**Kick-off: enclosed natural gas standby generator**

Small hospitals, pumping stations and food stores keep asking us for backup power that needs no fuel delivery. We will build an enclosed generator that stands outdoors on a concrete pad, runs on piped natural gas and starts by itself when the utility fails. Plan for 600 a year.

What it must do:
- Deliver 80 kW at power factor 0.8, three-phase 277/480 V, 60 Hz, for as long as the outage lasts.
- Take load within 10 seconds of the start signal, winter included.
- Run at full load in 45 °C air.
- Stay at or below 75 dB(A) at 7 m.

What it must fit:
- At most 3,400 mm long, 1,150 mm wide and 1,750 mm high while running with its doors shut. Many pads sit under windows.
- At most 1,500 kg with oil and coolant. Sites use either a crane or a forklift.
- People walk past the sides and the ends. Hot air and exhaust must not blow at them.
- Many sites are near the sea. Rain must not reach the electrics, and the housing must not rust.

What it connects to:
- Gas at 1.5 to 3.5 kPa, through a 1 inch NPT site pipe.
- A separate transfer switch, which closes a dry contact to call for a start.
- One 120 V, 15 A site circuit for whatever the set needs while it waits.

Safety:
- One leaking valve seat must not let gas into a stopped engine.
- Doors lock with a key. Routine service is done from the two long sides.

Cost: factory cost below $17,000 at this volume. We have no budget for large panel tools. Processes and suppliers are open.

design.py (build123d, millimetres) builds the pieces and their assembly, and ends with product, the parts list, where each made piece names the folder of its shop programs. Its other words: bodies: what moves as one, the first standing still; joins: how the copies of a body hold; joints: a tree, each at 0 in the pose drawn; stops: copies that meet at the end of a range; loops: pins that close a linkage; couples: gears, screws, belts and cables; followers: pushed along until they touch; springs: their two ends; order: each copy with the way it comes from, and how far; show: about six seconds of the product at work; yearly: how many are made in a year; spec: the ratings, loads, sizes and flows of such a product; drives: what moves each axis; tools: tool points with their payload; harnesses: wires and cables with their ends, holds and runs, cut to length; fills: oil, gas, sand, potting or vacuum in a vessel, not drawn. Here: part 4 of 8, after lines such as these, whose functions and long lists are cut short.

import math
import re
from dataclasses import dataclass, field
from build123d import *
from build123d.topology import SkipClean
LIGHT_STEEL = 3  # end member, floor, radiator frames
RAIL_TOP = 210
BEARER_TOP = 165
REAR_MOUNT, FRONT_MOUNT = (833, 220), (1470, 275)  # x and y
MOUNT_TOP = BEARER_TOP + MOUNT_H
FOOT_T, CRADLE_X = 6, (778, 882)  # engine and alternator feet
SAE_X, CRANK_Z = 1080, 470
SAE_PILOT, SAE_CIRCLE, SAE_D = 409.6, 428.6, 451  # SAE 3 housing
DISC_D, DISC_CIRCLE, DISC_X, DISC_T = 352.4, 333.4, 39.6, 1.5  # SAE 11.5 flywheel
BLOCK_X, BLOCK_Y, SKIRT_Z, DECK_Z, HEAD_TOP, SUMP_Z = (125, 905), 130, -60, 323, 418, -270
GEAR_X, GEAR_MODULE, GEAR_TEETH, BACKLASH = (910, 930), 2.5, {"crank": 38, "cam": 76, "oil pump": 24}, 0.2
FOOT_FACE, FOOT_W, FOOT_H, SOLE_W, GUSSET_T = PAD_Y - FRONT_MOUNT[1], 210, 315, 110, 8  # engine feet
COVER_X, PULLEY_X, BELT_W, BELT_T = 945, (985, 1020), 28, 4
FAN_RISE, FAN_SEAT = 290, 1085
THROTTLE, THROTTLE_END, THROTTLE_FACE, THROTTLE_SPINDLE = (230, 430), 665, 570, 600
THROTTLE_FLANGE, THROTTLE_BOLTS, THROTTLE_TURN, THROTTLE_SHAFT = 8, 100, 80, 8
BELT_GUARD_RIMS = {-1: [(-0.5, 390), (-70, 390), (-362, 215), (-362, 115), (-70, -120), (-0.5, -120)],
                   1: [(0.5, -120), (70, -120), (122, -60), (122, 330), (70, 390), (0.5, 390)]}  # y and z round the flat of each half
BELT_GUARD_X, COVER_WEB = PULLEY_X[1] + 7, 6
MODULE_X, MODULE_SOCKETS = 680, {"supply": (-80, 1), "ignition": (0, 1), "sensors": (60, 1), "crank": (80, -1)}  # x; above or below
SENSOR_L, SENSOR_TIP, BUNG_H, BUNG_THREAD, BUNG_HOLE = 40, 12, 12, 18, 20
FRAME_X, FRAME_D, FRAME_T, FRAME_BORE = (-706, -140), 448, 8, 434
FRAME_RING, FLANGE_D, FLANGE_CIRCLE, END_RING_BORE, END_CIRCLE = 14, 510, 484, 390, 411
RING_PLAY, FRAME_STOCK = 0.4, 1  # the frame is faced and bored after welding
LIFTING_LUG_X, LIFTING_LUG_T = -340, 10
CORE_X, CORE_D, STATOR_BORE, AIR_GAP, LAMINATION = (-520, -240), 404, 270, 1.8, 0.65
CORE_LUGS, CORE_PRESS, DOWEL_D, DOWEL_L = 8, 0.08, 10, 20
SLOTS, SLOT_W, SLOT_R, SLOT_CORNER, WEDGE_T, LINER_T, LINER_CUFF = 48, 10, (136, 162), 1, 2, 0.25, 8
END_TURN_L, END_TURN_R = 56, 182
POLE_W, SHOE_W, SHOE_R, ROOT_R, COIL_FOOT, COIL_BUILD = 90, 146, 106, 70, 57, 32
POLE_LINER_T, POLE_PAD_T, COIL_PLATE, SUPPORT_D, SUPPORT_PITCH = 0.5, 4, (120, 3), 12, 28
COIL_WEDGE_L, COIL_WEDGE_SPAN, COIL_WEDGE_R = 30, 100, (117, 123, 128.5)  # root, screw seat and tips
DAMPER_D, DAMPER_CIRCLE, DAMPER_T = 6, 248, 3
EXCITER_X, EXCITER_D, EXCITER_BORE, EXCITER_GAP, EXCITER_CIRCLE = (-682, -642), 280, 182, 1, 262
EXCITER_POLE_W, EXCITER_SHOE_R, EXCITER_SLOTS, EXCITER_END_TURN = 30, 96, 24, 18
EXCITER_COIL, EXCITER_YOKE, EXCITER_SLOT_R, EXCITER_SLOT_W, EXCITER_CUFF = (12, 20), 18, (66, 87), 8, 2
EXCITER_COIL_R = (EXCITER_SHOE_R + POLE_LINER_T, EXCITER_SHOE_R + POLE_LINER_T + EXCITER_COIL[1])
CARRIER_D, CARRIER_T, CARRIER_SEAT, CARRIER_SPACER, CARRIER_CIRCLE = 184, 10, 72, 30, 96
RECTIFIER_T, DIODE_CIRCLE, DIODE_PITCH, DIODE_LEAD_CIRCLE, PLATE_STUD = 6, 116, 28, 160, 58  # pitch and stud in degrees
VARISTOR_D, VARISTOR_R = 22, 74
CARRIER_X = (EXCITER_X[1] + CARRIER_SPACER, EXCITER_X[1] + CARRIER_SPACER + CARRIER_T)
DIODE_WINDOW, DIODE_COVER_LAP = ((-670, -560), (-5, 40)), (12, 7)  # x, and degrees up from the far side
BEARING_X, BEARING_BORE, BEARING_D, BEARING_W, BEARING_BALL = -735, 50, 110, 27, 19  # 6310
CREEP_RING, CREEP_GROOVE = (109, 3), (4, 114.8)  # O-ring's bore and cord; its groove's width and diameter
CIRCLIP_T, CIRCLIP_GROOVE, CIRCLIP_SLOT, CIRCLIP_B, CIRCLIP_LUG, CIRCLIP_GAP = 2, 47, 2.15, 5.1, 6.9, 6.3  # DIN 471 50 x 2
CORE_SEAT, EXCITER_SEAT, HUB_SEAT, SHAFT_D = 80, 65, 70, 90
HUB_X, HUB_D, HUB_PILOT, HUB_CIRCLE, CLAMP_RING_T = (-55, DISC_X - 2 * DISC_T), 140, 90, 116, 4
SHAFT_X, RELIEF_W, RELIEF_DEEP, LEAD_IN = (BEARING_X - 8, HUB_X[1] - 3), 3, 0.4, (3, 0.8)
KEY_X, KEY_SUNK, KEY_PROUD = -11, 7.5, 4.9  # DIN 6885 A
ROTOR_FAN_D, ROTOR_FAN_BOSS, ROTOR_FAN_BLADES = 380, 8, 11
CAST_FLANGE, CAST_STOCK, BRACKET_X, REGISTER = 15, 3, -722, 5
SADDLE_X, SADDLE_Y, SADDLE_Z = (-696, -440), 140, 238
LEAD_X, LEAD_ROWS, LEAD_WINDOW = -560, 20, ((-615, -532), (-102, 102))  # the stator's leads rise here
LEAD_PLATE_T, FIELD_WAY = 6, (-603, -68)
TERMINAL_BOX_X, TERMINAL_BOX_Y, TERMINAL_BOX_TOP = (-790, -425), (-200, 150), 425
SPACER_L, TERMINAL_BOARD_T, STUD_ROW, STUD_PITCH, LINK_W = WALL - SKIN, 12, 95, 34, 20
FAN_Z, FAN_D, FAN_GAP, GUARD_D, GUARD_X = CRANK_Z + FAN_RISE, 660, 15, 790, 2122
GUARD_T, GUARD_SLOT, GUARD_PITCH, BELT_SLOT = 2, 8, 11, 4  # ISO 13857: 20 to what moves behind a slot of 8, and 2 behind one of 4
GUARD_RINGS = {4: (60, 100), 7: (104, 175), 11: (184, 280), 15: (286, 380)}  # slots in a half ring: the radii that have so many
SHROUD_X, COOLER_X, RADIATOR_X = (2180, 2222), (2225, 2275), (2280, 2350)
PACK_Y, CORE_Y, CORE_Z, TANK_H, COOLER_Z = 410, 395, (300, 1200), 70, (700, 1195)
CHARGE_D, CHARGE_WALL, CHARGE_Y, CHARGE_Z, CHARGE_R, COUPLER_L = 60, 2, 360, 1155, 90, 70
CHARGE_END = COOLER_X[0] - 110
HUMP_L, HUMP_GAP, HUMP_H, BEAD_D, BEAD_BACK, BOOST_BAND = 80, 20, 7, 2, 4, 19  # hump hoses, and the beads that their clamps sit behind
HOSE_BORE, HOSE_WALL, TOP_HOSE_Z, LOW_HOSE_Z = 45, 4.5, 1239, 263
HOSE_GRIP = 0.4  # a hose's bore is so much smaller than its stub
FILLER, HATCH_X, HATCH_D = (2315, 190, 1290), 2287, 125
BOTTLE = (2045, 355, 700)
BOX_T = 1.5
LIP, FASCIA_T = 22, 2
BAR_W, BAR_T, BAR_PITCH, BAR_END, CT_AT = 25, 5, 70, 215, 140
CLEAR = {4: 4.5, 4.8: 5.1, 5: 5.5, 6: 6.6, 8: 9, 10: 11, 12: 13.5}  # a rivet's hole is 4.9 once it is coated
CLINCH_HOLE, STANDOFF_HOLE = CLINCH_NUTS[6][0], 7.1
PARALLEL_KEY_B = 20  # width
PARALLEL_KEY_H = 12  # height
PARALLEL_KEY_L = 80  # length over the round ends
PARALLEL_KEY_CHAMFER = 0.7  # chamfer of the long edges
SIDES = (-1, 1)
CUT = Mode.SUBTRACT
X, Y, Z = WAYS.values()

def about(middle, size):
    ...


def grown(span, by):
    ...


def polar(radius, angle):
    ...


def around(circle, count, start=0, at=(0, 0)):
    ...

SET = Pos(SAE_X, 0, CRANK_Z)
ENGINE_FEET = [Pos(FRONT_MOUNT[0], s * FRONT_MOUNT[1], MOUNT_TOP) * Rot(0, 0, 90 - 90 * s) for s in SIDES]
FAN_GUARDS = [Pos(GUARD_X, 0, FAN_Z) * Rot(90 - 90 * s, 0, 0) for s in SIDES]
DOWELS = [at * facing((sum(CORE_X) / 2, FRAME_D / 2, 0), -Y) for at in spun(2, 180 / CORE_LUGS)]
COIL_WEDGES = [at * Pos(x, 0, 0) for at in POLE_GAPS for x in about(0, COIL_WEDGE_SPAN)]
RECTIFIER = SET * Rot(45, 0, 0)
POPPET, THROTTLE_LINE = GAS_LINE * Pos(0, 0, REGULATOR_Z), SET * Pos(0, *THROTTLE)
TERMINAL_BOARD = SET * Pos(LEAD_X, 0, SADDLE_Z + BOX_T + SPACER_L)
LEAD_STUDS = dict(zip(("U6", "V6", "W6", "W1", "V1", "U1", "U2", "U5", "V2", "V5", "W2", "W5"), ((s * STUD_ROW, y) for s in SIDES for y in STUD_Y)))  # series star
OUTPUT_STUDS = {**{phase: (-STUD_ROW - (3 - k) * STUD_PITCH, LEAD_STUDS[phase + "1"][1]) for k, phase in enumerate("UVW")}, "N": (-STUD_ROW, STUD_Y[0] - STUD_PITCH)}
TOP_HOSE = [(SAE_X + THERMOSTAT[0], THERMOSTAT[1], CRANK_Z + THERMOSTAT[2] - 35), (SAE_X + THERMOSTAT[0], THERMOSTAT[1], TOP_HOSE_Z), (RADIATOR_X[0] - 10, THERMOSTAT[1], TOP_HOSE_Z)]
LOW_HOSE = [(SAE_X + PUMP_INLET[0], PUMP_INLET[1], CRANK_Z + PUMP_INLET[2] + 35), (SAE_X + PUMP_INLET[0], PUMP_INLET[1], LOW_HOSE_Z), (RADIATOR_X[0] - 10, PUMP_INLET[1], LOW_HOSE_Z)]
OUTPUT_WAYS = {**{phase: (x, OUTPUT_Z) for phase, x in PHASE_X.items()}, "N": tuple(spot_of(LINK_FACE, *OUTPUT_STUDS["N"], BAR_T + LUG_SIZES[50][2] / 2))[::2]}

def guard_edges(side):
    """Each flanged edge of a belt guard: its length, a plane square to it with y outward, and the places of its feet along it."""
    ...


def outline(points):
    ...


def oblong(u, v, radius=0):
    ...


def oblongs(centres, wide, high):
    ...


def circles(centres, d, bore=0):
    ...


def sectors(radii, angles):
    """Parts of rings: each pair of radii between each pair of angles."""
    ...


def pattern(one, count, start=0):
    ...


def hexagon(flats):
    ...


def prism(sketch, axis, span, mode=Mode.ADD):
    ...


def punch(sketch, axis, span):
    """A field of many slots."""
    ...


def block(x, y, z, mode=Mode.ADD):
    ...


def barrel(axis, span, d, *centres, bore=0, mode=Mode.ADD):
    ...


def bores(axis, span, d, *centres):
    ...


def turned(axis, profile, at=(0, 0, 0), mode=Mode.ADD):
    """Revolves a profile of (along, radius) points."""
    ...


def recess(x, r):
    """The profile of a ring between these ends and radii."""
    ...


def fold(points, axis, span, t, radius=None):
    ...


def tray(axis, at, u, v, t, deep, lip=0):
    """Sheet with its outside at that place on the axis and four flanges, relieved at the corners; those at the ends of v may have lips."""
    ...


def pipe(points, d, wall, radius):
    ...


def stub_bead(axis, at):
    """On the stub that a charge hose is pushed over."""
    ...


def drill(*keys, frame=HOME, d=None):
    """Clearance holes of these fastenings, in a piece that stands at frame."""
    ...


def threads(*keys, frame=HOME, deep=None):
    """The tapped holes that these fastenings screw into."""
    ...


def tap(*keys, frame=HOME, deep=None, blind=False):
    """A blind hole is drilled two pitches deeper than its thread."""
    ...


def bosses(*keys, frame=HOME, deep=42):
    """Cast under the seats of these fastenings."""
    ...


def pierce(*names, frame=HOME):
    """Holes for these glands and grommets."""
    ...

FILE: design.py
def throttle_flange():
    half = THROTTLE_BOLTS / 2 + 11
    return outline([(half, -12, 8), (half, 12, 8), (24, 42, 20), (-24, 42, 20), (-half, 12, 8), (-half, -12, 8), (-24, -42, 20), (24, -42, 20)])


def make_intake_manifold():
    y, z = THROTTLE
    with BuildPart() as part:
        prism(outline([(105, 335), (185, 335, 20), (185, 410, 20), (105, 410)]), "x", (170, 860))
        prism(outline([(125, 370), (y + 45, 385, 30), (y + 45, z + 45, 30), (160, z + 45, 30)]), "x", (470, THROTTLE_FACE))
        prism(throttle_flange().moved(Pos(THROTTLE)), "x", (THROTTLE_FACE - 20, THROTTLE_FACE))
        bosses("manifold clips", frame=SET, deep=75)
        tap("manifold clips", "throttle", frame=SET)
        bores("x", (480, THROTTLE_FACE), CHARGE_D - 8, THROTTLE)
        block((180, 850), (105, 175), (345, 400), CUT)
        prism(outline([(145, 388), (y, z - 20), (y, z + 20), (165, z + 5)]), "x", (480, THROTTLE_FACE - 20), CUT)
    return part.part


def make_throttle_body():
    case = about(THROTTLE_SPINDLE, 50)
    with BuildPart() as part:
        prism(throttle_flange(), "x", (THROTTLE_FACE, THROTTLE_FACE + THROTTLE_FLANGE))
        turned("x", [(THROTTLE_FACE, 0), (THROTTLE_FACE, 39), (case[1], 39), (case[1], CHARGE_D / 2), (THROTTLE_END, CHARGE_D / 2), (THROTTLE_END, 0)])
        stub_bead("x", (THROTTLE_END - BEAD_BACK, 0, 0))
        prism(oblong(case, about(0, 70), 10), "z", (20, 90))  # servo motor, gears and return spring
        block((case[1], case[1] + 14), about(0, 26), about(72, 22))  # socket
        bores("x", (THROTTLE_FACE, THROTTLE_END), CHARGE_D - 8)
        bores("z", (-35, 60), THROTTLE_SHAFT + 0.1, (THROTTLE_SPINDLE, 0))
        drill("throttle", frame=THROTTLE_LINE)
    return part.part


def make_throttle_plate():
    with BuildPart() as part:
        barrel("x", about(0, 2), CHARGE_D - 8.2)
        barrel("z", (-35, 60), THROTTLE_SHAFT)
    return part.part


def make_oil_filter():
    with BuildPart() as part:
        turned("z", [(-170, 0), (-170, 47, 12), (0, 47), (0, 0)])
        prism(oblong((-45, 45), (-45, 60), 12), "z", (0, 45))
    return part.part


def make_engine_module():
    with BuildPart() as part:
        prism(oblong((-110, 110), (-60, 60), 10), "y", (0, 34))
        prism(oblongs([(x, 20) for x in range(-90, 91, 15)], 4, 60), "y", (34, 42))
        for x, s in MODULE_SOCKETS.values():
            block(about(x, 40), about(17, 22), (s * 60, s * 74))
    return part.part


def sensor(flats, body, tip=0):
    with BuildPart() as part:
        prism(hexagon(flats), "z", (0, 10))
        barrel("z", (-tip, 10), SENSOR_TIP)
        turned("z", [(10, 0), (10, body / 2), (SENSOR_L - 14, body / 2, 2), (SENSOR_L - 14, 0)])
        prism(oblong((-9, 9), (-8, 8), 4), "z", (SENSOR_L - 14, SENSOR_L))
    return part.part


def make_oil_sensor():
    return sensor(27, 26)

def make_speed_sensor():
    """Counts the crank gear's teeth, 1 off their tips."""
    return sensor(22, 20, -SKIRT_Z - GEAR_MODULE * (GEAR_TEETH["crank"] / 2 + 1) - 1)


def make_phase_sensor():
    """The cam gear's index hole passes it once a cycle."""
    return sensor(22, 20, GEAR_X[0] - BLOCK_X[1] - 1)


def make_coolant_sensor():
    return sensor(19, 18)


def make_dipstick():
    with BuildPart() as part:
        block((-9, 9), (-20, 9), (-10, 10))
        barrel("z", (0, 160), 10)
        barrel("y", (-3, 3), 34, (0, 174), bore=22)
    return part.part


def make_oil_filler_cap():
    with BuildPart() as part:
        turned("z", [(0, 0), (0, 15), (12, 15), (12, 20), (26, 20, 3), (26, 0)])
        bores("z", (12, 26), 8, *around(43, 8))
    return part.part


def make_engine_foot():
    half, edge = FOOT_T / 2, [(SOLE_W / 2, 40), (FOOT_W / 2, FOOT_H - 110), (FOOT_W / 2, FOOT_H, 10)]
    with BuildPart() as part:
        fold([(50, half), (FOOT_FACE + half, half), (FOOT_FACE + half, 40)], "x", about(0, SOLE_W), FOOT_T, 8)
        prism(outline(edge + [(-x, *rest) for x, *rest in edge[::-1]]), "y", (FOOT_FACE, FOOT_FACE + FOOT_T))
        drill("engine foot", "mount head", frame=ENGINE_FEET[1])
    return part.part


def make_engine_foot_gusset():
    wall, toe, top, heel = FOOT_FACE + FOOT_T, -24, FOOT_H - 15, 14
    with BuildPart() as part:
        prism(outline([(wall + heel, FOOT_T), (toe, FOOT_T), (toe, FOOT_T + 20), (wall + 20, top), (wall, top), (wall, FOOT_T + heel)]), "x", about(0, GUSSET_T))
    return part.part


# ---- Alternator: four poles, one bearing, brushless
FRAME_R = FRAME_D / 2
ROTOR_R = STATOR_BORE / 2 - AIR_GAP
POLE_X = grown(CORE_X, DAMPER_T)
DAMPERS = [at for a in (-21, -7, 7, 21) for at in around(DAMPER_CIRCLE, 4, a)]
SUPPORT_X = grown(POLE_X, POLE_PAD_T + COIL_BUILD)
SUPPORTS = [tuple(Vector(SHOE_R - POLE_LINER_T + COIL_PLATE[1] + SUPPORT_D / 2, k * SUPPORT_PITCH).rotate(Axis.Z, 90 * pole))[:2] for pole in range(4) for k in (-1, 0, 1)]
DIODE_ANGLES = [plate + k * DIODE_PITCH for plate in (0, 180) for k in (-1, 0, 1)]
DIODES = [polar(DIODE_CIRCLE / 2, angle) for angle in DIODE_ANGLES]
DIODE_LEADS = [polar(DIODE_LEAD_CIRCLE / 2, angle) for angle in DIODE_ANGLES]
LEAD_HOLES = {lead: (LEAD_X + math.copysign(LEAD_ROWS / 2, x), y) for lead, (x, y) in LEAD_STUDS.items()}
LEAD_WINDOW_R = 12


def shell_blank(stock=0):
    """Rolled, with its welded seam below, the leads' window above and the diodes' on the far side."""
    with BuildPart() as part:
        prism(sectors([(FRAME_R - FRAME_T, FRAME_R)], [about(90, 359.9)]), "x", grown(FRAME_X, stock))
        prism(sectors([(CORE_D / 2, FRAME_R + 1)], [about(90, 54)]), "x", LEAD_WINDOW[0], CUT)
        prism(sectors([(CORE_D / 2, FRAME_R + 1)], [DIODE_WINDOW[1]]), "x", DIODE_WINDOW[0], CUT)
    return part.part


def dowel_holes():
    add([Solid.make_cylinder(DOWEL_D / 2, DOWEL_L + 2, Plane(SET.inverse() * at).offset(-1)) for at in DOWELS], mode=CUT)


def make_stator_shell():
    with BuildPart() as part:
        add(shell_blank())
        bores("x", (CORE_X[0], FRAME_X[1]), FRAME_BORE)  # its end is the core's shoulder
        dowel_holes()
        add([Solid.make_cylinder(hole["d"] / 2, FRAME_T + 2, Plane(hole["from"], z_dir=hole["to"] - hole["from"]).offset(-1)) for hole in threads("diode cover", frame=SET)], mode=CUT)
    return part.part


def make_diode_cover():
    """Behind it each diode and the varistor come to hand as the rotor is turned."""
    span, angles = (grown(*pair) for pair in zip(DIODE_WINDOW, DIODE_COVER_LAP))
    with BuildPart() as part:
        prism(sectors([(FRAME_R, FRAME_R + BOX_T)], [angles]), "x", span)
        drill("diode cover", frame=SET)
    return part.part


def make_core_dowel():
    with BuildPart() as part:
        barrel("z", (0, DOWEL_L), DOWEL_D)
        chamfer(part.edges().filter_by(GeomType.CIRCLE), 1)
    return part.part


def make_lifting_lug():
    with BuildPart() as part:
        prism(outline([(-48, 0), (48, 0), (48, 10), (28, 72, 30), (-28, 72, 30), (-48, 10)]), "y", about(0, LIFTING_LUG_T))
        bores("y", about(0, LIFTING_LUG_T), 32, (0, 40))
    return part.part


def flange_blank(stock=0):
    with BuildPart() as part:
        barrel("x", (FRAME_X[1] - FRAME_RING, FRAME_X[1] + stock), FLANGE_D, bore=FRAME_D + RING_PLAY)
    return part.part


def make_frame_flange():
    with BuildPart() as part:
        add(flange_blank())
        drill("adaptor", frame=SET)
    return part.part


def end_ring_blank(stock=0):
    with BuildPart() as part:
        barrel("x", (FRAME_X[0] - stock, FRAME_X[0] + FRAME_RING), FRAME_D - 2 * FRAME_T - RING_PLAY, bore=END_RING_BORE - 4 * stock)
    return part.part


def make_frame_end_ring():
    with BuildPart() as part:
        add(end_ring_blank())
        tap("end bracket", frame=SET)
    return part.part


def make_alternator_foot():
    (back, front), sole, reach = (x - SAE_X for x in CRADLE_X), MOUNT_TOP - CRANK_Z + FOOT_T / 2, REAR_MOUNT[1] + 45
    with BuildPart() as part:
        fold([(back, sole + 115), (back, sole), (front, sole), (front, sole + 115)], "y", (-reach, reach), FOOT_T, 8)
        bores("x", FRAME_X, FRAME_D)
        for s in SIDES:
            prism(outline([(s * reach, sole + 35), (s * reach, sole + 115), (s * (reach - 70), sole + 115)]), "x", FRAME_X, CUT)
        drill("mount head", "foot earth", frame=SET)
    return part.part


def make_terminal_saddle():
    skirt = math.ceil(math.sqrt(FRAME_R ** 2 - (SADDLE_Y - LIGHT_STEEL) ** 2)) - SADDLE_Z
    with BuildPart() as part:
        tray("z", SADDLE_Z, SADDLE_X, about(0, 2 * SADDLE_Y), LIGHT_STEEL, (skirt + 6, skirt))
        bores("x", FRAME_X, FRAME_D)
        prism(oblong(*LEAD_WINDOW, LEAD_WINDOW_R), "z", (FRAME_R, SADDLE_Z), CUT)
        tap("lead plate", "terminal board", frame=SET)
    return part.part


def slot_shape(inset, start):
    half, end, corner = SLOT_W / 2 - inset, SLOT_R[1] - inset, SLOT_CORNER - inset
    return outline([(start, -half), (end, -half, corner), (end, half, corner), (start, half)])


def stator_stack(stock=0):
    with BuildPart() as part:
        with BuildSketch(Plane.YZ.offset(CORE_X[0])):
            Circle(CORE_D / 2)
            add(sectors([(CORE_D / 2 - 5, (FRAME_BORE + CORE_PRESS) / 2 + stock)], [about(360 * (k + 0.5) / CORE_LUGS, 10) for k in range(CORE_LUGS)]))
            Circle(STATOR_BORE / 2, mode=CUT)
            with PolarLocations(0, SLOTS):
                add(slot_shape(0, SLOT_R[0]), mode=CUT)
            with PolarLocations(STATOR_BORE / 2, SLOTS):
                Rectangle(4, 3.2, mode=CUT)
        extrude(amount=CORE_X[1] - CORE_X[0])
    return part.part


def make_stator_core():
    with BuildPart() as part:
        add(stator_stack())
        dowel_holes()
    return part.part


def make_slot_liner():
    with BuildPart() as part:
        for inset, mode in ((0, Mode.ADD), (LINER_T, CUT)):
            prism(slot_shape(inset, SLOT_R[0] + WEDGE_T), "x", grown(CORE_X, LINER_CUFF), mode)
    return part.part


def make_slot_wedge():
    with BuildPart() as part:
        block(grown(CORE_X, LINER_CUFF), (SLOT_R[0], SLOT_R[0] + WEDGE_T), about(0, SLOT_W - 0.1))
    return part.part


def make_stator_winding():
    """Two layers at two-thirds pitch, twelve leads."""
    span = grown(CORE_X, LINER_CUFF + 4)
    with BuildPart() as part:
        for ends in ((span[0] - END_TURN_L, span[0]), (span[1], span[1] + END_TURN_L)):
            turned("x", [(ends[0], SLOT_R[0] + WEDGE_T + 0.5), (ends[1], SLOT_R[0] + WEDGE_T + 0.5), (ends[1], END_TURN_R, 12), (ends[0], END_TURN_R, 12)])
        prism(pattern(slot_shape(LINER_T, SLOT_R[0] + WEDGE_T), SLOTS), "x", span)
    return part.part


def rotor_outline(bore):
    with BuildSketch() as sketch:
        with PolarLocations(0, 4):
            add(oblong((0, SHOE_R), about(0, POLE_W)))
            add(oblong((SHOE_R, ROTOR_R + 1), about(0, SHOE_W)))
        Rectangle(2 * ROOT_R, 2 * ROOT_R, rotation=45)
        Circle(ROTOR_R, mode=Mode.INTERSECT)
        Circle(bore / 2, mode=CUT)
        add(circles(DAMPERS, DAMPER_D + 0.1), mode=CUT)
        add(circles(SUPPORTS, SUPPORT_D + 0.4), mode=CUT)
    return sketch.sketch


def rotor_stack(stock=0):
    with BuildPart() as part:
        prism(rotor_outline(CORE_SEAT - 2 * stock), "x", CORE_X)
    return part.part


def make_rotor_core():
    with BuildPart() as part:
        add(rotor_stack())
        tap("coil wedge", frame=SET, blind=True)
    return part.part


def make_damper_plate():
    with BuildPart() as part:
        prism(rotor_outline(SHAFT_D + 2), "x", (0, DAMPER_T))
    return part.part


def make_damper_bar():
    with BuildPart() as part:
        barrel("x", POLE_X, DAMPER_D)
    return part.part


def make_coil_support_bar():
    """Three through each pole shoe carry the field coil's ends."""
    with BuildPart() as part:
        barrel("x", SUPPORT_X, SUPPORT_D)
    return part.part


def make_pole_liner():
    flank, top = (POLE_W + POLE_LINER_T) / 2, SHOE_R - POLE_LINER_T / 2
    with BuildPart() as part:
        fold([(flank, COIL_FOOT - 2), (flank, top), (flank + COIL_BUILD - 1, top)], "x", about(0, POLE_X[1] - POLE_X[0]), POLE_LINER_T)
    return part.part


def make_pole_end_pad():
    end = (POLE_X[1] - POLE_X[0]) / 2
    with BuildPart() as part:
        block((end, end + POLE_PAD_T), about(0, POLE_W - 2 * POLE_PAD_T), (COIL_FOOT - 2, SHOE_R - 1))
    return part.part


def make_coil_end_plate():
    """Insulates a field coil's end from the support bars, and spreads its load on them."""
    end, top, (wide, t) = (POLE_X[1] - POLE_X[0]) / 2, SHOE_R - POLE_LINER_T, COIL_PLATE
    with BuildPart() as part:
        block((end, end + POLE_PAD_T + COIL_BUILD), about(0, wide), (top, top + t))
    return part.part


def make_field_coil():
    """Tapered in at its foot to clear its neighbours."""
    eye, top = (grown(POLE_X, POLE_PAD_T), about(0, POLE_W + 2 * POLE_LINER_T)), SHOE_R - POLE_LINER_T
    ring = lambda build, z: oblong(grown(eye[0], build), grown(eye[1], build), POLE_PAD_T + build).moved(Pos(0, 0, z))
    with BuildPart() as part:
        loft([ring(4, COIL_FOOT), ring(COIL_BUILD, COIL_FOOT + COIL_BUILD - 4), ring(COIL_BUILD, top)], ruled=True)
        loft([ring(0, COIL_FOOT), ring(0, top - 1), ring(1, top)], ruled=True, mode=CUT)
    return part.part


def coil_apex(over):
    """The radius at which the flanks of two field coils would meet, each with so much laid over it."""
    return math.sqrt(2) * (POLE_W / 2 + POLE_LINER_T + COIL_BUILD + over)


def make_wedge_liner():
    """Insulates two field coils from the pair of wedges between them."""
    apex, low, high = coil_apex(POLE_LINER_T / 2), COIL_WEDGE_R[0] - 1, COIL_WEDGE_R[2] + 1.5
    with BuildPart() as part:
        fold([(apex - high, high), (apex - low, low), (low - apex, low), (high - apex, high)], "x", about(0, COIL_WEDGE_SPAN + COIL_WEDGE_L + 16), POLE_LINER_T)
        bores("z", about(low, 2), CLEAR[6], *[(x, 0) for x in about(0, COIL_WEDGE_SPAN)])
    return part.part


def coil_wedge_section():
    apex, (root, seat, tip) = coil_apex(POLE_LINER_T), COIL_WEDGE_R
    half = [(root - apex, root), (tip - 1.5 - apex, tip - 1.5), (tip - 1.5 - apex, tip), (10, tip), (6.5, seat)]
    return half + [(-y, z) for y, z in half[::-1]]


def make_coil_wedge():
    """Holds the flanks of two field coils against their spin."""
    with BuildPart() as part:
        prism(outline(coil_wedge_section()), "x", about(0, COIL_WEDGE_L))
        drill("coil wedge", frame=COIL_WEDGES[0])
    return part.part


# Ground seats, each with its free end, its shoulder and its diameter: the bearing's is k5, the others are pressed into their bores
SHAFT_SEATS = [(SHAFT_X[0], BEARING_X + BEARING_W, BEARING_BORE + 0.01), (EXCITER_X[0] - 4, EXCITER_X[1], EXCITER_SEAT + 0.06),
               (CORE_X[0] - 5, CORE_X[1], CORE_SEAT + 0.08), (SHAFT_X[1], HUB_X[0], HUB_SEAT + 0.04)]
SHAFT_COLLARS = (60, CARRIER_SEAT - 0.2, SHAFT_D - 0.1, SHAFT_D - 0.1)  # behind each seat


def shaft_step(k, stock=0):
    """Lead-in, seat and shoulder, as (x, radius) from the free end."""
    (start, end, d), collar = SHAFT_SEATS[k], SHAFT_COLLARS[k] / 2
    way, (long, deep) = math.copysign(1, end - start), LEAD_IN
    step = [(start, d / 2 - deep), (start + way * long * (1 + stock / deep), d / 2 + stock), (end, d / 2 + stock), (end, collar - 0.5), (end + way * 0.5, collar)]
    return step + [(following, collar) for following, _, _ in SHAFT_SEATS[k + 1:-1][:1]]


def make_rotor_shaft():
    with BuildPart() as part:
        turned("x", [(SHAFT_X[0], 0), *shaft_step(0), *shaft_step(1), *shaft_step(2), *shaft_step(3)[::-1], (SHAFT_X[1], 0)])
        for start, end, d in SHAFT_SEATS:
            barrel("x", (end - math.copysign(RELIEF_W, end - start), end), d + 1, bore=round(d) - 2 * RELIEF_DEEP, mode=CUT)
        barrel("x", (BEARING_X - CIRCLIP_SLOT, BEARING_X), BEARING_BORE + 1, bore=CIRCLIP_GROOVE, mode=CUT)
        with BuildSketch(Plane((KEY_X, 0, HUB_SEAT / 2 - KEY_SUNK))):
            SlotOverall(PARALLEL_KEY_L + 0.2, PARALLEL_KEY_B)
        extrude(amount=KEY_SUNK + 1, mode=CUT)
    return part.part


def make_hub_key():
    with BuildPart() as key:
        with BuildSketch():
            SlotOverall(PARALLEL_KEY_L, PARALLEL_KEY_B)
        extrude(amount=PARALLEL_KEY_H)
        chamfer(key.faces().sort_by(Axis.Z)[0].edges() + key.faces().sort_by(Axis.Z)[-1].edges(), PARALLEL_KEY_CHAMFER)
    return key.part


HUB_NOSE = DISC_X + CLAMP_RING_T - 0.5
HUB_OUTSIDE = [(HUB_NOSE, HUB_PILOT / 2 - 0.55), (HUB_NOSE - 0.5, HUB_PILOT / 2 - 0.05), (HUB_X[1], HUB_PILOT / 2 - 0.05),
               (HUB_X[1], HUB_D / 2 - 1), (HUB_X[1] - 1, HUB_D / 2), (HUB_X[0] + 1, HUB_D / 2), (HUB_X[0], HUB_D / 2 - 1)]
HUB_INSIDE = [(HUB_NOSE, HUB_SEAT / 2), (HUB_X[0] + 1, HUB_SEAT / 2), (HUB_X[0], HUB_SEAT / 2 + 1)]


def make_coupling_hub():
    with BuildPart() as part:
        turned("x", HUB_OUTSIDE + HUB_INSIDE[::-1])
        block((HUB_X[0], HUB_NOSE), about(0, PARALLEL_KEY_B), (0, HUB_SEAT / 2 + KEY_PROUD), CUT)
        tap("disc", "rotor fan", frame=SET, blind=True)
    return part.part


def make_coupling_disc():
    with BuildPart() as part:
        barrel("x", (HUB_X[1], HUB_X[1] + DISC_T), DISC_D - 0.1, bore=HUB_PILOT)
        drill("disc", "flywheel", frame=SET)
    return part.part


def make_disc_clamp_ring():
    with BuildPart() as part:
        barrel("x", (DISC_X, DISC_X + CLAMP_RING_T), HUB_D + 6, bore=HUB_PILOT + 0.5)
        drill("disc", frame=SET)
    return part.part


def machined(casting, cuts):
    add(casting)
    for x, r in cuts.values():
        turned("x", recess(x, r), mode=CUT)


# What is turned off each casting: rings, by their ends and radii
FAN_PARTING, FAN_BACK, FAN_BOSS_R = HUB_X[0] - 1, HUB_X[0] - ROTOR_FAN_BOSS, HUB_D / 2 + 2
ROTOR_FAN_CUTS = {"front": ((HUB_X[0], HUB_X[0] + 6), (0, FAN_BOSS_R + 5)), "back": ((FAN_BACK - 6, FAN_BACK), (0, FAN_BOSS_R + 5)), "bore": ((FAN_BACK, HUB_X[0]), (0, SHAFT_D / 2))}


def rotor_fan_casting():
    plate, rim, bore = FAN_BACK + 1, ROTOR_FAN_D / 2, SHAFT_D / 2 - CAST_STOCK
    back, front, tip = FAN_BACK - CAST_STOCK, HUB_X[0] + CAST_STOCK, FRAME_X[1] + CAST_FLANGE + 4
    with BuildPart() as part:
        turned("x", [(FAN_PARTING, bore), (front, bore + 0.2), (front, FAN_BOSS_R), (FAN_PARTING, FAN_BOSS_R + 4, 3), (FAN_PARTING, rim),
                     (plate, rim - 0.2, 2), (plate, FAN_BOSS_R + 4, 3), (back, FAN_BOSS_R), (back, bore + 0.4)])
        extrude(pattern(oblong((100, rim - 7), (-3.3, 3.3), 2.5), ROTOR_FAN_BLADES).moved(Plane((plate, 0, 0), x_dir=Y, z_dir=-X).location), amount=plate - tip, dir=-X, taper=1.2)
        floor = max((face for face in part.faces() if abs(face.center().X - plate) < 0.01), key=lambda face: face.area)
        fillet([edge for root in floor.inner_wires() if len(root.edges()) > 1 for edge in root.edges()], 3)
    return part.part


def make_rotor_fan():
    """Open radial blades; the adaptor's baffle is their shroud."""
    with BuildPart() as part:
        machined(rotor_fan_casting(), ROTOR_FAN_CUTS)
        drill("rotor fan", frame=SET)
    return part.part


ADAPTOR_BORE, BAFFLE_BORE, RIB_R, RIB_W, ADAPTOR_PARTING, SCREEN_END = 392, 310, 231, 26, FRAME_X[1] / 2, -7
BEYOND = FLANGE_D / 2 + 10
ADAPTOR_CUTS = {"rim": ((FRAME_X[1], 0), (FLANGE_D / 2, BEYOND)),
                "frame spigot": ((FRAME_X[1] - REGISTER, FRAME_X[1]), ((FRAME_BORE - 0.1) / 2, BEYOND)), "frame end": ((FRAME_X[1] - 2 * REGISTER, FRAME_X[1] - REGISTER), (0, BEYOND)),
                "engine spigot": ((0, REGISTER), ((SAE_PILOT - 0.1) / 2, BEYOND)), "engine end": ((REGISTER, 2 * REGISTER), (0, BEYOND)),  # SAE 3
                "bolt seat": ((-2 * CAST_FLANGE, -CAST_FLANGE), (0, SAE_D / 2 + 1))}


def adaptor_outside():
    """As cast, from the frame's spigot to the engine's."""
    s, back, rim = CAST_STOCK, FRAME_X[1], FLANGE_D / 2 + CAST_STOCK
    return [(back - REGISTER - s, FRAME_BORE / 2 + s), (back - s, FRAME_BORE / 2 + s + 0.2, 3), (back - s, rim, 2), (ADAPTOR_PARTING, rim + 1.4), (SCREEN_END, rim),
            (s, SAE_D / 2), (s, SAE_PILOT / 2 + s + 0.2, 3), (REGISTER + s, SAE_PILOT / 2 + s)]


def drive_adaptor_casting():
    back, window = FRAME_X[1], (FRAME_X[1] + CAST_FLANGE, -CAST_FLANGE - CAST_STOCK)
    flank = [(window[0], RIB_W / 2 + 9), (window[0], RIB_W / 2, 8), (window[1], RIB_W / 2, 8), (window[1], RIB_W / 2 + 9), (0, RIB_W / 2 + 9)]
    with BuildPart() as windows:
        barrel("x", window, 2 * BEYOND, bore=ADAPTOR_BORE)
        for k in range(6):
            rib = Plane((0, 0, 0), x_dir=X, z_dir=(0, *polar(1, 60 * k)))
            prism(outline([(back, 0), *flank, *((x, -v, *r) for x, v, *r in flank[::-1])]), rib, (0, BEYOND), CUT)
    with BuildPart() as part:
        turned("x", [*adaptor_outside(), (REGISTER + CAST_STOCK, ADAPTOR_BORE / 2), (window[1], ADAPTOR_BORE / 2), (window[1], RIB_R, 3), (window[0], RIB_R, 6),
                     (window[0], BAFFLE_BORE / 2, 2), (window[0] - 7, BAFFLE_BORE / 2, 4), (window[0] - 7, FRAME_BORE / 2 - 16, 8), (back - REGISTER - CAST_STOCK, FRAME_BORE / 2 - 7)])
        add(windows.part, mode=CUT)
    return part.part


def make_drive_adaptor():
    with BuildPart() as part:
        machined(drive_adaptor_casting(), ADAPTOR_CUTS)
        drill("bell", frame=SET)
        tap("adaptor", frame=SET)
        tap("outlet screen", frame=SET, blind=True)
    return part.part


def make_outlet_screen():
    rim = FLANGE_D / 2
    with BuildPart() as part:
        prism(sectors([(rim, rim + BOX_T)], [(-89.5, 89.5)]), "x", (FRAME_X[1] + 2, SCREEN_END))
        drill("outlet screen", frame=SET)
        slots = Sketch([oblong(about(rim, 10), (-4, 4)).moved(Rot(0, 0, a)).face() for a in range(-84, 85, 3) if 3 < a % 60 < 57])
        for x in about((FRAME_X[1] - CAST_STOCK) / 2, 54):
            punch(slots, "x", about(x, 44))
    return part.part


BRACKET_PARTING, BRACKET_HUB_R, BRACKET_RIM_R, ARM_W, BOSS_D = BRACKET_X - CAST_STOCK, 70, 180, 46, 36
BEARING_FLOOR = SHAFT_X[0] - 3
EXCITER_BOSSES = around(EXCITER_D + 2, 4, 45)
BRACKET_CUTS = {"outer face": ((BRACKET_PARTING - 1, BRACKET_X), (BRACKET_HUB_R + 2, BEYOND)), "rim": ((BRACKET_X, FRAME_X[0]), (FRAME_R, BEYOND)),
                "spigot": ((FRAME_X[0], FRAME_X[0] + REGISTER), ((END_RING_BORE - 0.1) / 2, BEYOND)), "spigot end": ((FRAME_X[0] + REGISTER, EXCITER_X[0]), (BRACKET_RIM_R - 5, BEYOND)),
                "exciter seat": ((EXCITER_X[0], EXCITER_X[0] + 10), (0, (EXCITER_D + 0.1) / 2)),
                "bearing seat": ((BEARING_FLOOR, FRAME_X[0] + 1), (0, BEARING_D / 2)),  # H7; the outer ring floats, as the crankshaft locates the rotor
                "ring groove": (about(BEARING_X + BEARING_W / 2, CREEP_GROOVE[0]), (BEARING_D / 2 - 1, CREEP_GROOVE[1] / 2))}
BEARING_MOUTH = [(FRAME_X[0] - 1.5, BEARING_D / 2), (FRAME_X[0] + 1.5, BEARING_D / 2 + 1.6), (FRAME_X[0] + 1.5, BEARING_D / 2 - 1), (FRAME_X[0] - 1.5, BEARING_D / 2 - 1)]


def end_bracket_casting():
    s, p, face, cap = CAST_STOCK, BRACKET_PARTING, FRAME_X[0], BEARING_FLOOR - 8
    spigot, pocket = END_RING_BORE / 2 + s, BEARING_D / 2 - s
    with BuildSketch() as windows:
        add(circles([(0, 0)], 2 * BRACKET_RIM_R, 2 * BRACKET_HUB_R))
        add(pattern(oblong((0, FRAME_R), about(0, ARM_W)), 4, 45), mode=CUT)
        fillet([corner for corner in windows.vertices() if abs(corner.Y) > 1], 12)
    with BuildPart() as part:
        turned("x", [(cap, 0), (cap, BRACKET_HUB_R - 5, 8), (p, BRACKET_HUB_R - 4, 3), (p, FRAME_R + s + 0.6), (face + s, FRAME_R + s, 2), (face + s, spigot + 0.2, 3), (face + REGISTER + s, spigot),
                     (face + REGISTER + s, BRACKET_RIM_R + 6), (face, BRACKET_RIM_R + 4, 3), (face, pocket), (BEARING_FLOOR + s, pocket - 1.3, 4), (BEARING_FLOOR + s, 0)])
        extrude(windows.sketch.moved(Plane((face, 0, 0), x_dir=Y, z_dir=-X).location), amount=face - p, dir=-X, taper=2, mode=CUT)
        for at in EXCITER_BOSSES:
            turned("x", [(face - 1, 0), (face - 1, BOSS_D / 2 + 4), (face, BOSS_D / 2 + 4), (face, BOSS_D / 2, 3), (EXCITER_X[0] + 4, BOSS_D / 2 - 1, 2), (EXCITER_X[0] + 4, 0)], (0, *at))
    return part.part


def make_end_bracket():
    with BuildPart() as part:
        machined(end_bracket_casting(), BRACKET_CUTS)
        turned("x", BEARING_MOUTH, mode=CUT)
        drill("end bracket", frame=SET)
        tap("exciter", frame=SET, blind=True)
        tap("end screen", frame=SET, deep=FRAME_X[0] - BRACKET_X)
    return part.part


def make_creep_ring():
    """Keeps the bearing's outer ring from turning."""
    with BuildPart() as part:
        Torus(sum(CREEP_RING) / 2, CREEP_RING[1] / 2)
    return part.part


def make_bearing_circlip():
    inner, across = CIRCLIP_GROOVE / 2, CIRCLIP_GAP / 2 + 2.5
    with BuildPart() as part:
        with BuildSketch():
            with Locations((0, 0.2 * CIRCLIP_B)):
                Circle(inner + 0.8 * CIRCLIP_B)
            add(oblong(about(0, CIRCLIP_GAP + 10), (-2 * inner, 0)))
            Circle(inner + CIRCLIP_LUG, mode=Mode.INTERSECT)
            Circle(inner, mode=CUT)
            add(oblong(about(0, CIRCLIP_GAP), (-2 * inner, 0)), mode=CUT)
            add(circles([(s * across, 2.6 - inner - CIRCLIP_LUG) for s in SIDES], 2.5), mode=CUT)
        extrude(amount=CIRCLIP_T)
    return part.part


def make_end_screen():
    span = (BRACKET_X - BOX_T, BRACKET_X)
    with BuildPart() as part:
        barrel("x", span, 384, bore=2 * BRACKET_HUB_R + 6)
        drill("end screen", frame=SET)
        punch(sectors([(r, r + GUARD_SLOT) for r in range(80, 175, GUARD_PITCH)], [about(90 * k + s * 19.5, 36) for k in range(4) for s in SIDES]), "x", span)
    return part.part


def make_bearing_inner_ring():
    with BuildPart() as part:
        barrel("z", (0, BEARING_W), 69.2, bore=BEARING_BORE)
        with Locations((0, 0, BEARING_W / 2)):
            Torus((BEARING_BORE + BEARING_D) / 4, BEARING_BALL / 2 + 0.05, mode=CUT)
    return part.part


def make_bearing_outer_ring():
    """With the balls and seals."""
    with BuildPart() as part:
        barrel("z", (0, BEARING_W), BEARING_D, bore=92)
        barrel("z", (0.3, BEARING_W - 0.3), 92, bore=69.3)
        with Locations((0, 0, BEARING_W / 2)):
            Torus((BEARING_BORE + BEARING_D) / 4, BEARING_BALL / 2)
    return part.part


def make_exciter_stator():
    with BuildPart() as part:
        with BuildSketch(Plane.YZ.offset(EXCITER_X[0])):
            add(circles([(0, 0)], EXCITER_D, EXCITER_D - 2 * EXCITER_YOKE))
            with PolarLocations(0, 8, 22.5):
                add(oblong((EXCITER_SHOE_R, EXCITER_CIRCLE / 2), about(0, EXCITER_POLE_W)))
                add(oblong((80, EXCITER_SHOE_R), about(0, 50)))
            Circle(EXCITER_BORE / 2, mode=CUT)
        extrude(amount=EXCITER_X[1] - EXCITER_X[0])
        drill("exciter", frame=SET)
    return part.part


def make_exciter_pole_liner():
    """Lines the window between two poles: their shoes, their flanks and the yoke."""
    half, yoke = POLE_LINER_T / 2, EXCITER_D / 2 - EXCITER_YOKE
    shoe, flank = EXCITER_SHOE_R + half, EXCITER_POLE_W / 2 + half
    side = [tuple(Vector(at).rotate(Axis.Z, 22.5))[:2] for at in ((flank + EXCITER_COIL[0] + 1, shoe), (flank, shoe), (flank, yoke - 1.5))]
    with BuildPart() as part:
        fold([*side, (0, yoke - half), *((-y, z) for y, z in side[::-1])], "x", grown(EXCITER_X, EXCITER_CUFF), POLE_LINER_T)
    return part.part


def make_exciter_coil():
    """Its ends stand clear of the pole, beyond the liners' cuffs."""
    eye, (foot, top) = (grown(EXCITER_X, EXCITER_CUFF + 2), about(0, EXCITER_POLE_W + 2 * POLE_LINER_T)), EXCITER_COIL_R
    ring = lambda build: oblong(grown(eye[0], build), grown(eye[1], build), 2 + build)
    with BuildPart() as part:
        prism(ring(EXCITER_COIL[0]), "z", EXCITER_COIL_R)
        loft([ring(build).moved(Pos(0, 0, z)) for build, z in ((0.5, foot), (0, foot + 0.5), (0, top))], ruled=True, mode=CUT)
    return part.part


def exciter_slots(inset=0):
    return pattern(oblong(grown(EXCITER_SLOT_R, -inset), about(0, EXCITER_SLOT_W - 2 * inset), SLOT_CORNER - inset), EXCITER_SLOTS)


def make_exciter_slot_liner():
    """Its flap is the slot's wedge: folded over the wire and tucked under both teeth's tips, it shuts the mouth."""
    (root, top), side = grown(EXCITER_SLOT_R, -POLE_LINER_T / 2), (EXCITER_SLOT_W - POLE_LINER_T) / 2
    with BuildPart() as part:
        fold([(top - 0.75, side), (root, side), (root, -side), (top, -side), (top, side - 0.75)], "x", grown(EXCITER_X, EXCITER_CUFF), POLE_LINER_T)
    return part.part


def make_exciter_rotor(stock=0):
    with BuildPart() as part:
        with BuildSketch(Plane.YZ.offset(EXCITER_X[0])):
            add(circles([(0, 0)], EXCITER_BORE - 2 * EXCITER_GAP, EXCITER_SEAT - 2 * stock))
            add(exciter_slots(), mode=CUT)
            with PolarLocations(88, EXCITER_SLOTS):
                Rectangle(6, 2.4, mode=CUT)
        extrude(amount=EXCITER_X[1] - EXCITER_X[0])
        drill("carrier", frame=SET)
    return part.part


def make_exciter_winding():
    span = grown(EXCITER_X, EXCITER_CUFF + 1)
    with BuildPart() as part:
        for ends in zip(span, grown(EXCITER_X, EXCITER_END_TURN)):
            turned("x", [(ends[0], 60, 5), (ends[1], 60, 5), (ends[1], 87.5), (ends[0], 87.5)])
        prism(exciter_slots(POLE_LINER_T), "x", span)
    return part.part


def make_rectifier_carrier():
    with BuildPart() as part:
        barrel("x", CARRIER_X, CARRIER_D, bore=CARRIER_SEAT)
        bores("x", CARRIER_X, CLEAR[6], *DIODE_LEADS)
        bores("x", CARRIER_X, VARISTOR_D, (0, VARISTOR_R))
        drill("rectifier", "carrier", frame=RECTIFIER)
    return part.part


def make_varistor():
    with BuildPart() as part:
        barrel("x", (CARRIER_X[0], CARRIER_X[1] + 2 * RECTIFIER_T), VARISTOR_D - 0.2, (0, VARISTOR_R))
        fillet(part.faces().sort_by(Axis.X)[-1].edges(), 2)
    return part.part


def make_rectifier_plate():
    span = (CARRIER_X[1], CARRIER_X[1] + RECTIFIER_T)
    with BuildPart() as part:
        prism(sectors([about(DIODE_CIRCLE / 2, 28)], [about(0, 2 * PLATE_STUD + 24)]), "x", span)
        bores("x", span, 6, *DIODES)
        drill("rectifier", frame=RECTIFIER)
    return part.part


def make_diode():
    with BuildPart() as part:
        barrel("z", (0.5 - RECTIFIER_T, 0), 6)
        prism(hexagon(17), "z", (0, 4))
        barrel("z", (4, 12), 13)
        block((-3, 3), (-0.75, 0.75), (12, 22))
    return part.part


def make_terminal_box():
    deep = TERMINAL_BOX_TOP - SADDLE_Z
    with BuildPart() as part:
        tray("z", SADDLE_Z, TERMINAL_BOX_X, TERMINAL_BOX_Y, BOX_T, (deep, deep), LIP)
        prism(oblong(*LEAD_WINDOW, LEAD_WINDOW_R), "z", (SADDLE_Z, SADDLE_Z + BOX_T), CUT)
        pierce(*(f"{line} grommet" for line in OUTPUT_WAYS), "exciter gland", frame=SET)
        drill("lead plate", "terminal board", frame=SET)
        drill("terminal lid", frame=SET, d=CLINCH_HOLE)
    return part.part


LEAD_PLATE, LEAD_HOLE_D = (grown(LEAD_WINDOW[0], 14), grown(LEAD_WINDOW[1], 30), 6), 11


def make_lead_plate():
    """Closes the frame's window and cleats the leads."""
    span = (SADDLE_Z + BOX_T, SADDLE_Z + BOX_T + LEAD_PLATE_T)
    with BuildPart() as part:
        prism(oblong(*LEAD_PLATE), "z", span)
        bores("z", span, LEAD_HOLE_D, *LEAD_HOLES.values(), FIELD_WAY)
        drill("lead plate", frame=SET)
    return part.part


def make_terminal_lid():
    with BuildPart() as part:
        tray("z", TERMINAL_BOX_TOP + BOX_T, grown(TERMINAL_BOX_X, 3.5), grown(TERMINAL_BOX_Y, 3.5), BOX_T, (-15, -15))
        drill("terminal lid", frame=SET)
    return part.part


BOARD_OUTLINE = ((OUTPUT_STUDS["U"][0] - 18, SADDLE_X[1] - LEAD_X + 2), about(0, 2 * SADDLE_Y), 8)
BOARD_WINDOW = (about(0, 2 * STUD_ROW - 70), LEAD_WINDOW[1], 12)


def make_terminal_board():
    with BuildPart() as part:
        prism(oblong(*BOARD_OUTLINE), "z", (0, TERMINAL_BOARD_T))
        prism(oblong(*BOARD_WINDOW), "z", (0, TERMINAL_BOARD_T), CUT)
        drill("terminal board", "studs", frame=TERMINAL_BOARD)
    return part.part


def link(*studs):
    """Joins the first stud to those so many pitches on."""
    with BuildPart() as part:
        block(grown((0, studs[-1] * STUD_PITCH), 11), about(0, LINK_W), (0, BAR_T))
        bores("z", (0, BAR_T), CLEAR[10], *[(k * STUD_PITCH, 0) for k in (0, *studs)])
    return part.part


def make_short_link():
    return link(1)


def make_middle_link():
    return link(2)


def make_long_link():
    return link(3)


def make_star_link():
    return link(1, 2, 3)

# ---- Cooling
def make_radiator():
    """Its tubes are drawn, the fins between them are left out"""
    back, (low, high) = RADIATOR_X[0], grown(CORE_Z, TANK_H)
    stubs = [TOP_HOSE[-1][1:], LOW_HOSE[-1][1:]]
    with BuildPart() as part:
        prism(oblong(RADIATOR_X, (low, high), 8), "y", (-PACK_Y, PACK_Y))
        barrel("x", (back - 45, back), HOSE_BORE, *stubs)
        turned("z", [(high, 0), (high, 21), (high + 30, 21), (high + 30, 31), (high + 42, 31, 5), (high + 42, 0)], (*FILLER[:2], 0))  # neck and pressure cap
        barrel("x", (FILLER[0] - 50, FILLER[0]), 8, FILLER[1:])
        prism(hexagon(17).moved(Pos(FILLER[1], low + 18)), "x", (back - 16, back))  # drain plug
        for tank in ((low + 3, CORE_Z[0] - 3), (CORE_Z[1] + 3, high - 3)):
            prism(oblong(grown(RADIATOR_X, -3), tank, 6), "y", about(0, 2 * PACK_Y - 6), CUT)
        bores("x", (back - 45, back + 5), HOSE_BORE - 4, *stubs)
        bores("z", (high - 5, high + 28), 34, FILLER[:2])
        bores("x", (FILLER[0] - 50, FILLER[0]), 5, FILLER[1:])
        tap("radiator")
        punch(oblongs([(sum(RADIATOR_X) / 2, y) for y in range(-378, 379, 12)], 50, 3), "z", grown(CORE_Z, 3))  # waterways
        punch(oblongs([(y, sum(CORE_Z) / 2) for y in range(-384, 385, 12)], 8, CORE_Z[1] - CORE_Z[0]), "x", RADIATOR_X)
    return part.part


def make_aftercooler():
    stubs = [(s * CHARGE_Y, CHARGE_Z) for s in SIDES]
    with BuildPart() as part:
        prism(oblong((-PACK_Y, PACK_Y), COOLER_Z, 12), "x", COOLER_X)
        barrel("x", (CHARGE_END + HUMP_GAP, COOLER_X[0]), CHARGE_D, *stubs)
        for at in stubs:
            stub_bead("x", (CHARGE_END + HUMP_GAP + BEAD_BACK, *at))
        for s in SIDES:
            block(grown(COOLER_X, -3), about(s * CHARGE_Y, 62), grown(COOLER_Z, -6), CUT)
        bores("x", (CHARGE_END, COOLER_X[0] + 5), CHARGE_D - 6, *stubs)
        tap("aftercooler")
        punch(oblongs([(sum(COOLER_X) / 2, z) for z in range(COOLER_Z[0] + 28, COOLER_Z[1] - 20, 20)], 42, 6), "y", (-CHARGE_Y, CHARGE_Y))  # airways
        punch(oblongs([(0, z) for z in range(COOLER_Z[0] + 18, COOLER_Z[1] - 10, 20)], 640, 12), "x", COOLER_X)
    return part.part


def radiator_frame(side):
    web, sole, top = side * (PACK_Y + LIGHT_STEEL / 2), BEARER_TOP + LIGHT_STEEL / 2, CORE_Z[1] + 20
    back = SHROUD_X[0] + 1
    with BuildPart() as part:
        block((back, RADIATOR_X[1] - 15), about(web, LIGHT_STEEL), (RAIL_TOP + 5, top))
        fold([(web, RAIL_TOP + 20), (web, sole), (side * 355, sole)], "x", (back, RADIATOR_X[1] - 15), LIGHT_STEEL)
        drill("radiator", "aftercooler", "shroud", "radiator frame", "bottle bracket")
    return part.part


def make_near_radiator_frame():
    return radiator_frame(-1)


def make_far_radiator_frame():
    return radiator_frame(1)


def make_fan_shroud():
    face, deep = (SHROUD_X[0], SHROUD_X[0] + BOX_T), SHROUD_X[1] - SHROUD_X[0]
    with BuildPart() as part:
        tray("x", SHROUD_X[0], (-PACK_Y, PACK_Y), grown(CORE_Z, BOX_T), BOX_T, (deep, RADIATOR_X[0] - SHROUD_X[0] - 1))
        bores("x", face, FAN_D + 2 * FAN_GAP, (0, FAN_Z))
        bores("x", face, CHARGE_D + 2 * BEAD_D + 4, *[(s * CHARGE_Y, CHARGE_Z) for s in SIDES])
        drill("shroud", "fan guard", "bottle bracket", d=CLINCH_HOLE)
    return part.part


def make_cooling_fan():
    with BuildPart() as blade:
        for radius, chord, pitch in ((96, 74, 42), (FAN_D / 2 - 6, 124, 24)):
            with BuildSketch(Plane.XY.offset(radius)):
                with Locations((FAN_SEAT + 8, 0)):
                    Rectangle(4, chord, rotation=pitch)
        loft()
    with BuildPart() as part:
        turned("x", [(FAN_SEAT, 12.7), (FAN_SEAT, 92), (FAN_SEAT - 20, 92), (FAN_SEAT - 20, 106), (FAN_SEAT + 36, 106), (FAN_SEAT + 36, 92), (FAN_SEAT + 4, 92), (FAN_SEAT + 4, 12.7)])
        add([blade.part.rotate(Axis.X, 45 * k) for k in range(8)])
        drill("fan", frame=SET * Pos(0, 0, FAN_RISE))
    return part.part


def make_fan_guard():
    """Half of the slotted disc behind the fan, with two legs."""
    rim, half, foot = GUARD_D / 2, GUARD_T / 2, SHROUD_X[0] - GUARD_X - GUARD_T / 2
    with BuildPart() as part:
        barrel("x", (0, GUARD_T), GUARD_D + 8, bore=104)
        block((0, GUARD_T), (-GUARD_D, 0.5), (-GUARD_D, GUARD_D), CUT)
        for angle in (-45, 45):
            leg = Plane((0, 0, 0), x_dir=X, z_dir=(0, *polar(1, angle + 90)))
            fold([(half, rim - 5), (half, rim + 12), (foot, rim + 12), (foot, rim + 42)], leg, (-15, 15), GUARD_T)
        drill("fan guard", frame=FAN_GUARDS[1])
        for count, radii in GUARD_RINGS.items():
            angles = [about(178 * (k + 0.5) / count - 89, 166 / count) for k in range(count)]
            punch(sectors([(r, r + GUARD_SLOT) for r in range(*radii, GUARD_PITCH)], angles), "x", (0, GUARD_T))
    return part.part


def make_fan_guard_band():
    """Slotted too, as the belt guard shades a part of the disc."""
    wall, span = (GUARD_D / 2 - BOX_T, GUARD_D / 2), (GUARD_T, SHROUD_X[0] - GUARD_X - 1)
    with BuildPart() as part:
        prism(sectors([wall], [(-89.8, 89.8)]), "x", span)
        for row in range(4):
            middle = sum(span) / 2 + (row - 1.5) * GUARD_PITCH
            prism(sectors([grown(wall, 1)], [about(11.8 * k, 11) for k in range(-7, 8)]), "x", about(middle, GUARD_SLOT), CUT)
    return part.part


def belt_guard(side):
    face, wall, sheet = BELT_GUARD_X - BOX_T / 2, 1.5 * BOX_T, (BELT_GUARD_X - BOX_T, BELT_GUARD_X)
    with BuildPart() as part:
        prism(outline(BELT_GUARD_RIMS[side]), "x", sheet)
        for long, edge, feet in guard_edges(side):
            fold([(face, -1), (face, wall), (COVER_X + 3 * BOX_T, wall)], edge, (2.5, long - 2.5), BOX_T)
            for at in feet:
                fold([(COVER_X + 20, wall), (COVER_X + BOX_T / 2, wall), (COVER_X + BOX_T / 2, 27)], edge, about(at, 30), BOX_T)
        bores("x", sheet, 90, (0, FAN_RISE))
        drill("belt guard", frame=SET)
        punch(oblongs([(side * 55, z) for z in range(-60, 221, 10)], 70, BELT_SLOT), "x", sheet)
    return part.part


def make_near_belt_guard():
    return belt_guard(-1)


def make_far_belt_guard():
    return belt_guard(1)


def make_bottle_bracket():
    web, (low, high) = PACK_Y + LIGHT_STEEL + BOX_T / 2, about(BOTTLE[2], 200)
    with BuildPart() as part:
        fold([(web + 16, low), (web, low), (web, high), (web + 16, high)], "x", (BOTTLE[0] - 40, SHROUD_X[0] + 32), BOX_T)
        drill("bottle bracket", "bottle")
    return part.part


def make_recovery_bottle():
    with BuildPart() as part:
        block((-58, 58), (-55, PACK_Y + LIGHT_STEEL - BOTTLE[1]), (-130, 130))
        fillet(part.edges(), 14)
        barrel("z", (130, 148), 48)
        barrel("z", (148, 174), 8)
        prism(oblong((-52, 52), (-49, 42), 10), "z", (-122, 122), CUT)
        barrel("z", (-112, 122), 8)  # dip tube
        bores("z", (-112, 174), 5)
        bores("z", (122, 148), 2, (14, 0))  # vent
        tap("bottle", frame=Pos(BOTTLE))
    return part.part


def tube(points, d, wall, radius):
    with BuildPart() as part:
        pipe(points, d, wall, radius)
    return part.part


def rubber_hose(points, stub, wall, radius):
    return tube(points, stub + 2 * wall, wall + HOSE_GRIP / 2, radius)


def make_top_hose():
    return rubber_hose(TOP_HOSE, HOSE_BORE, HOSE_WALL, 90)


def make_bottom_hose():
    return rubber_hose(LOW_HOSE, HOSE_BORE, HOSE_WALL, 90)
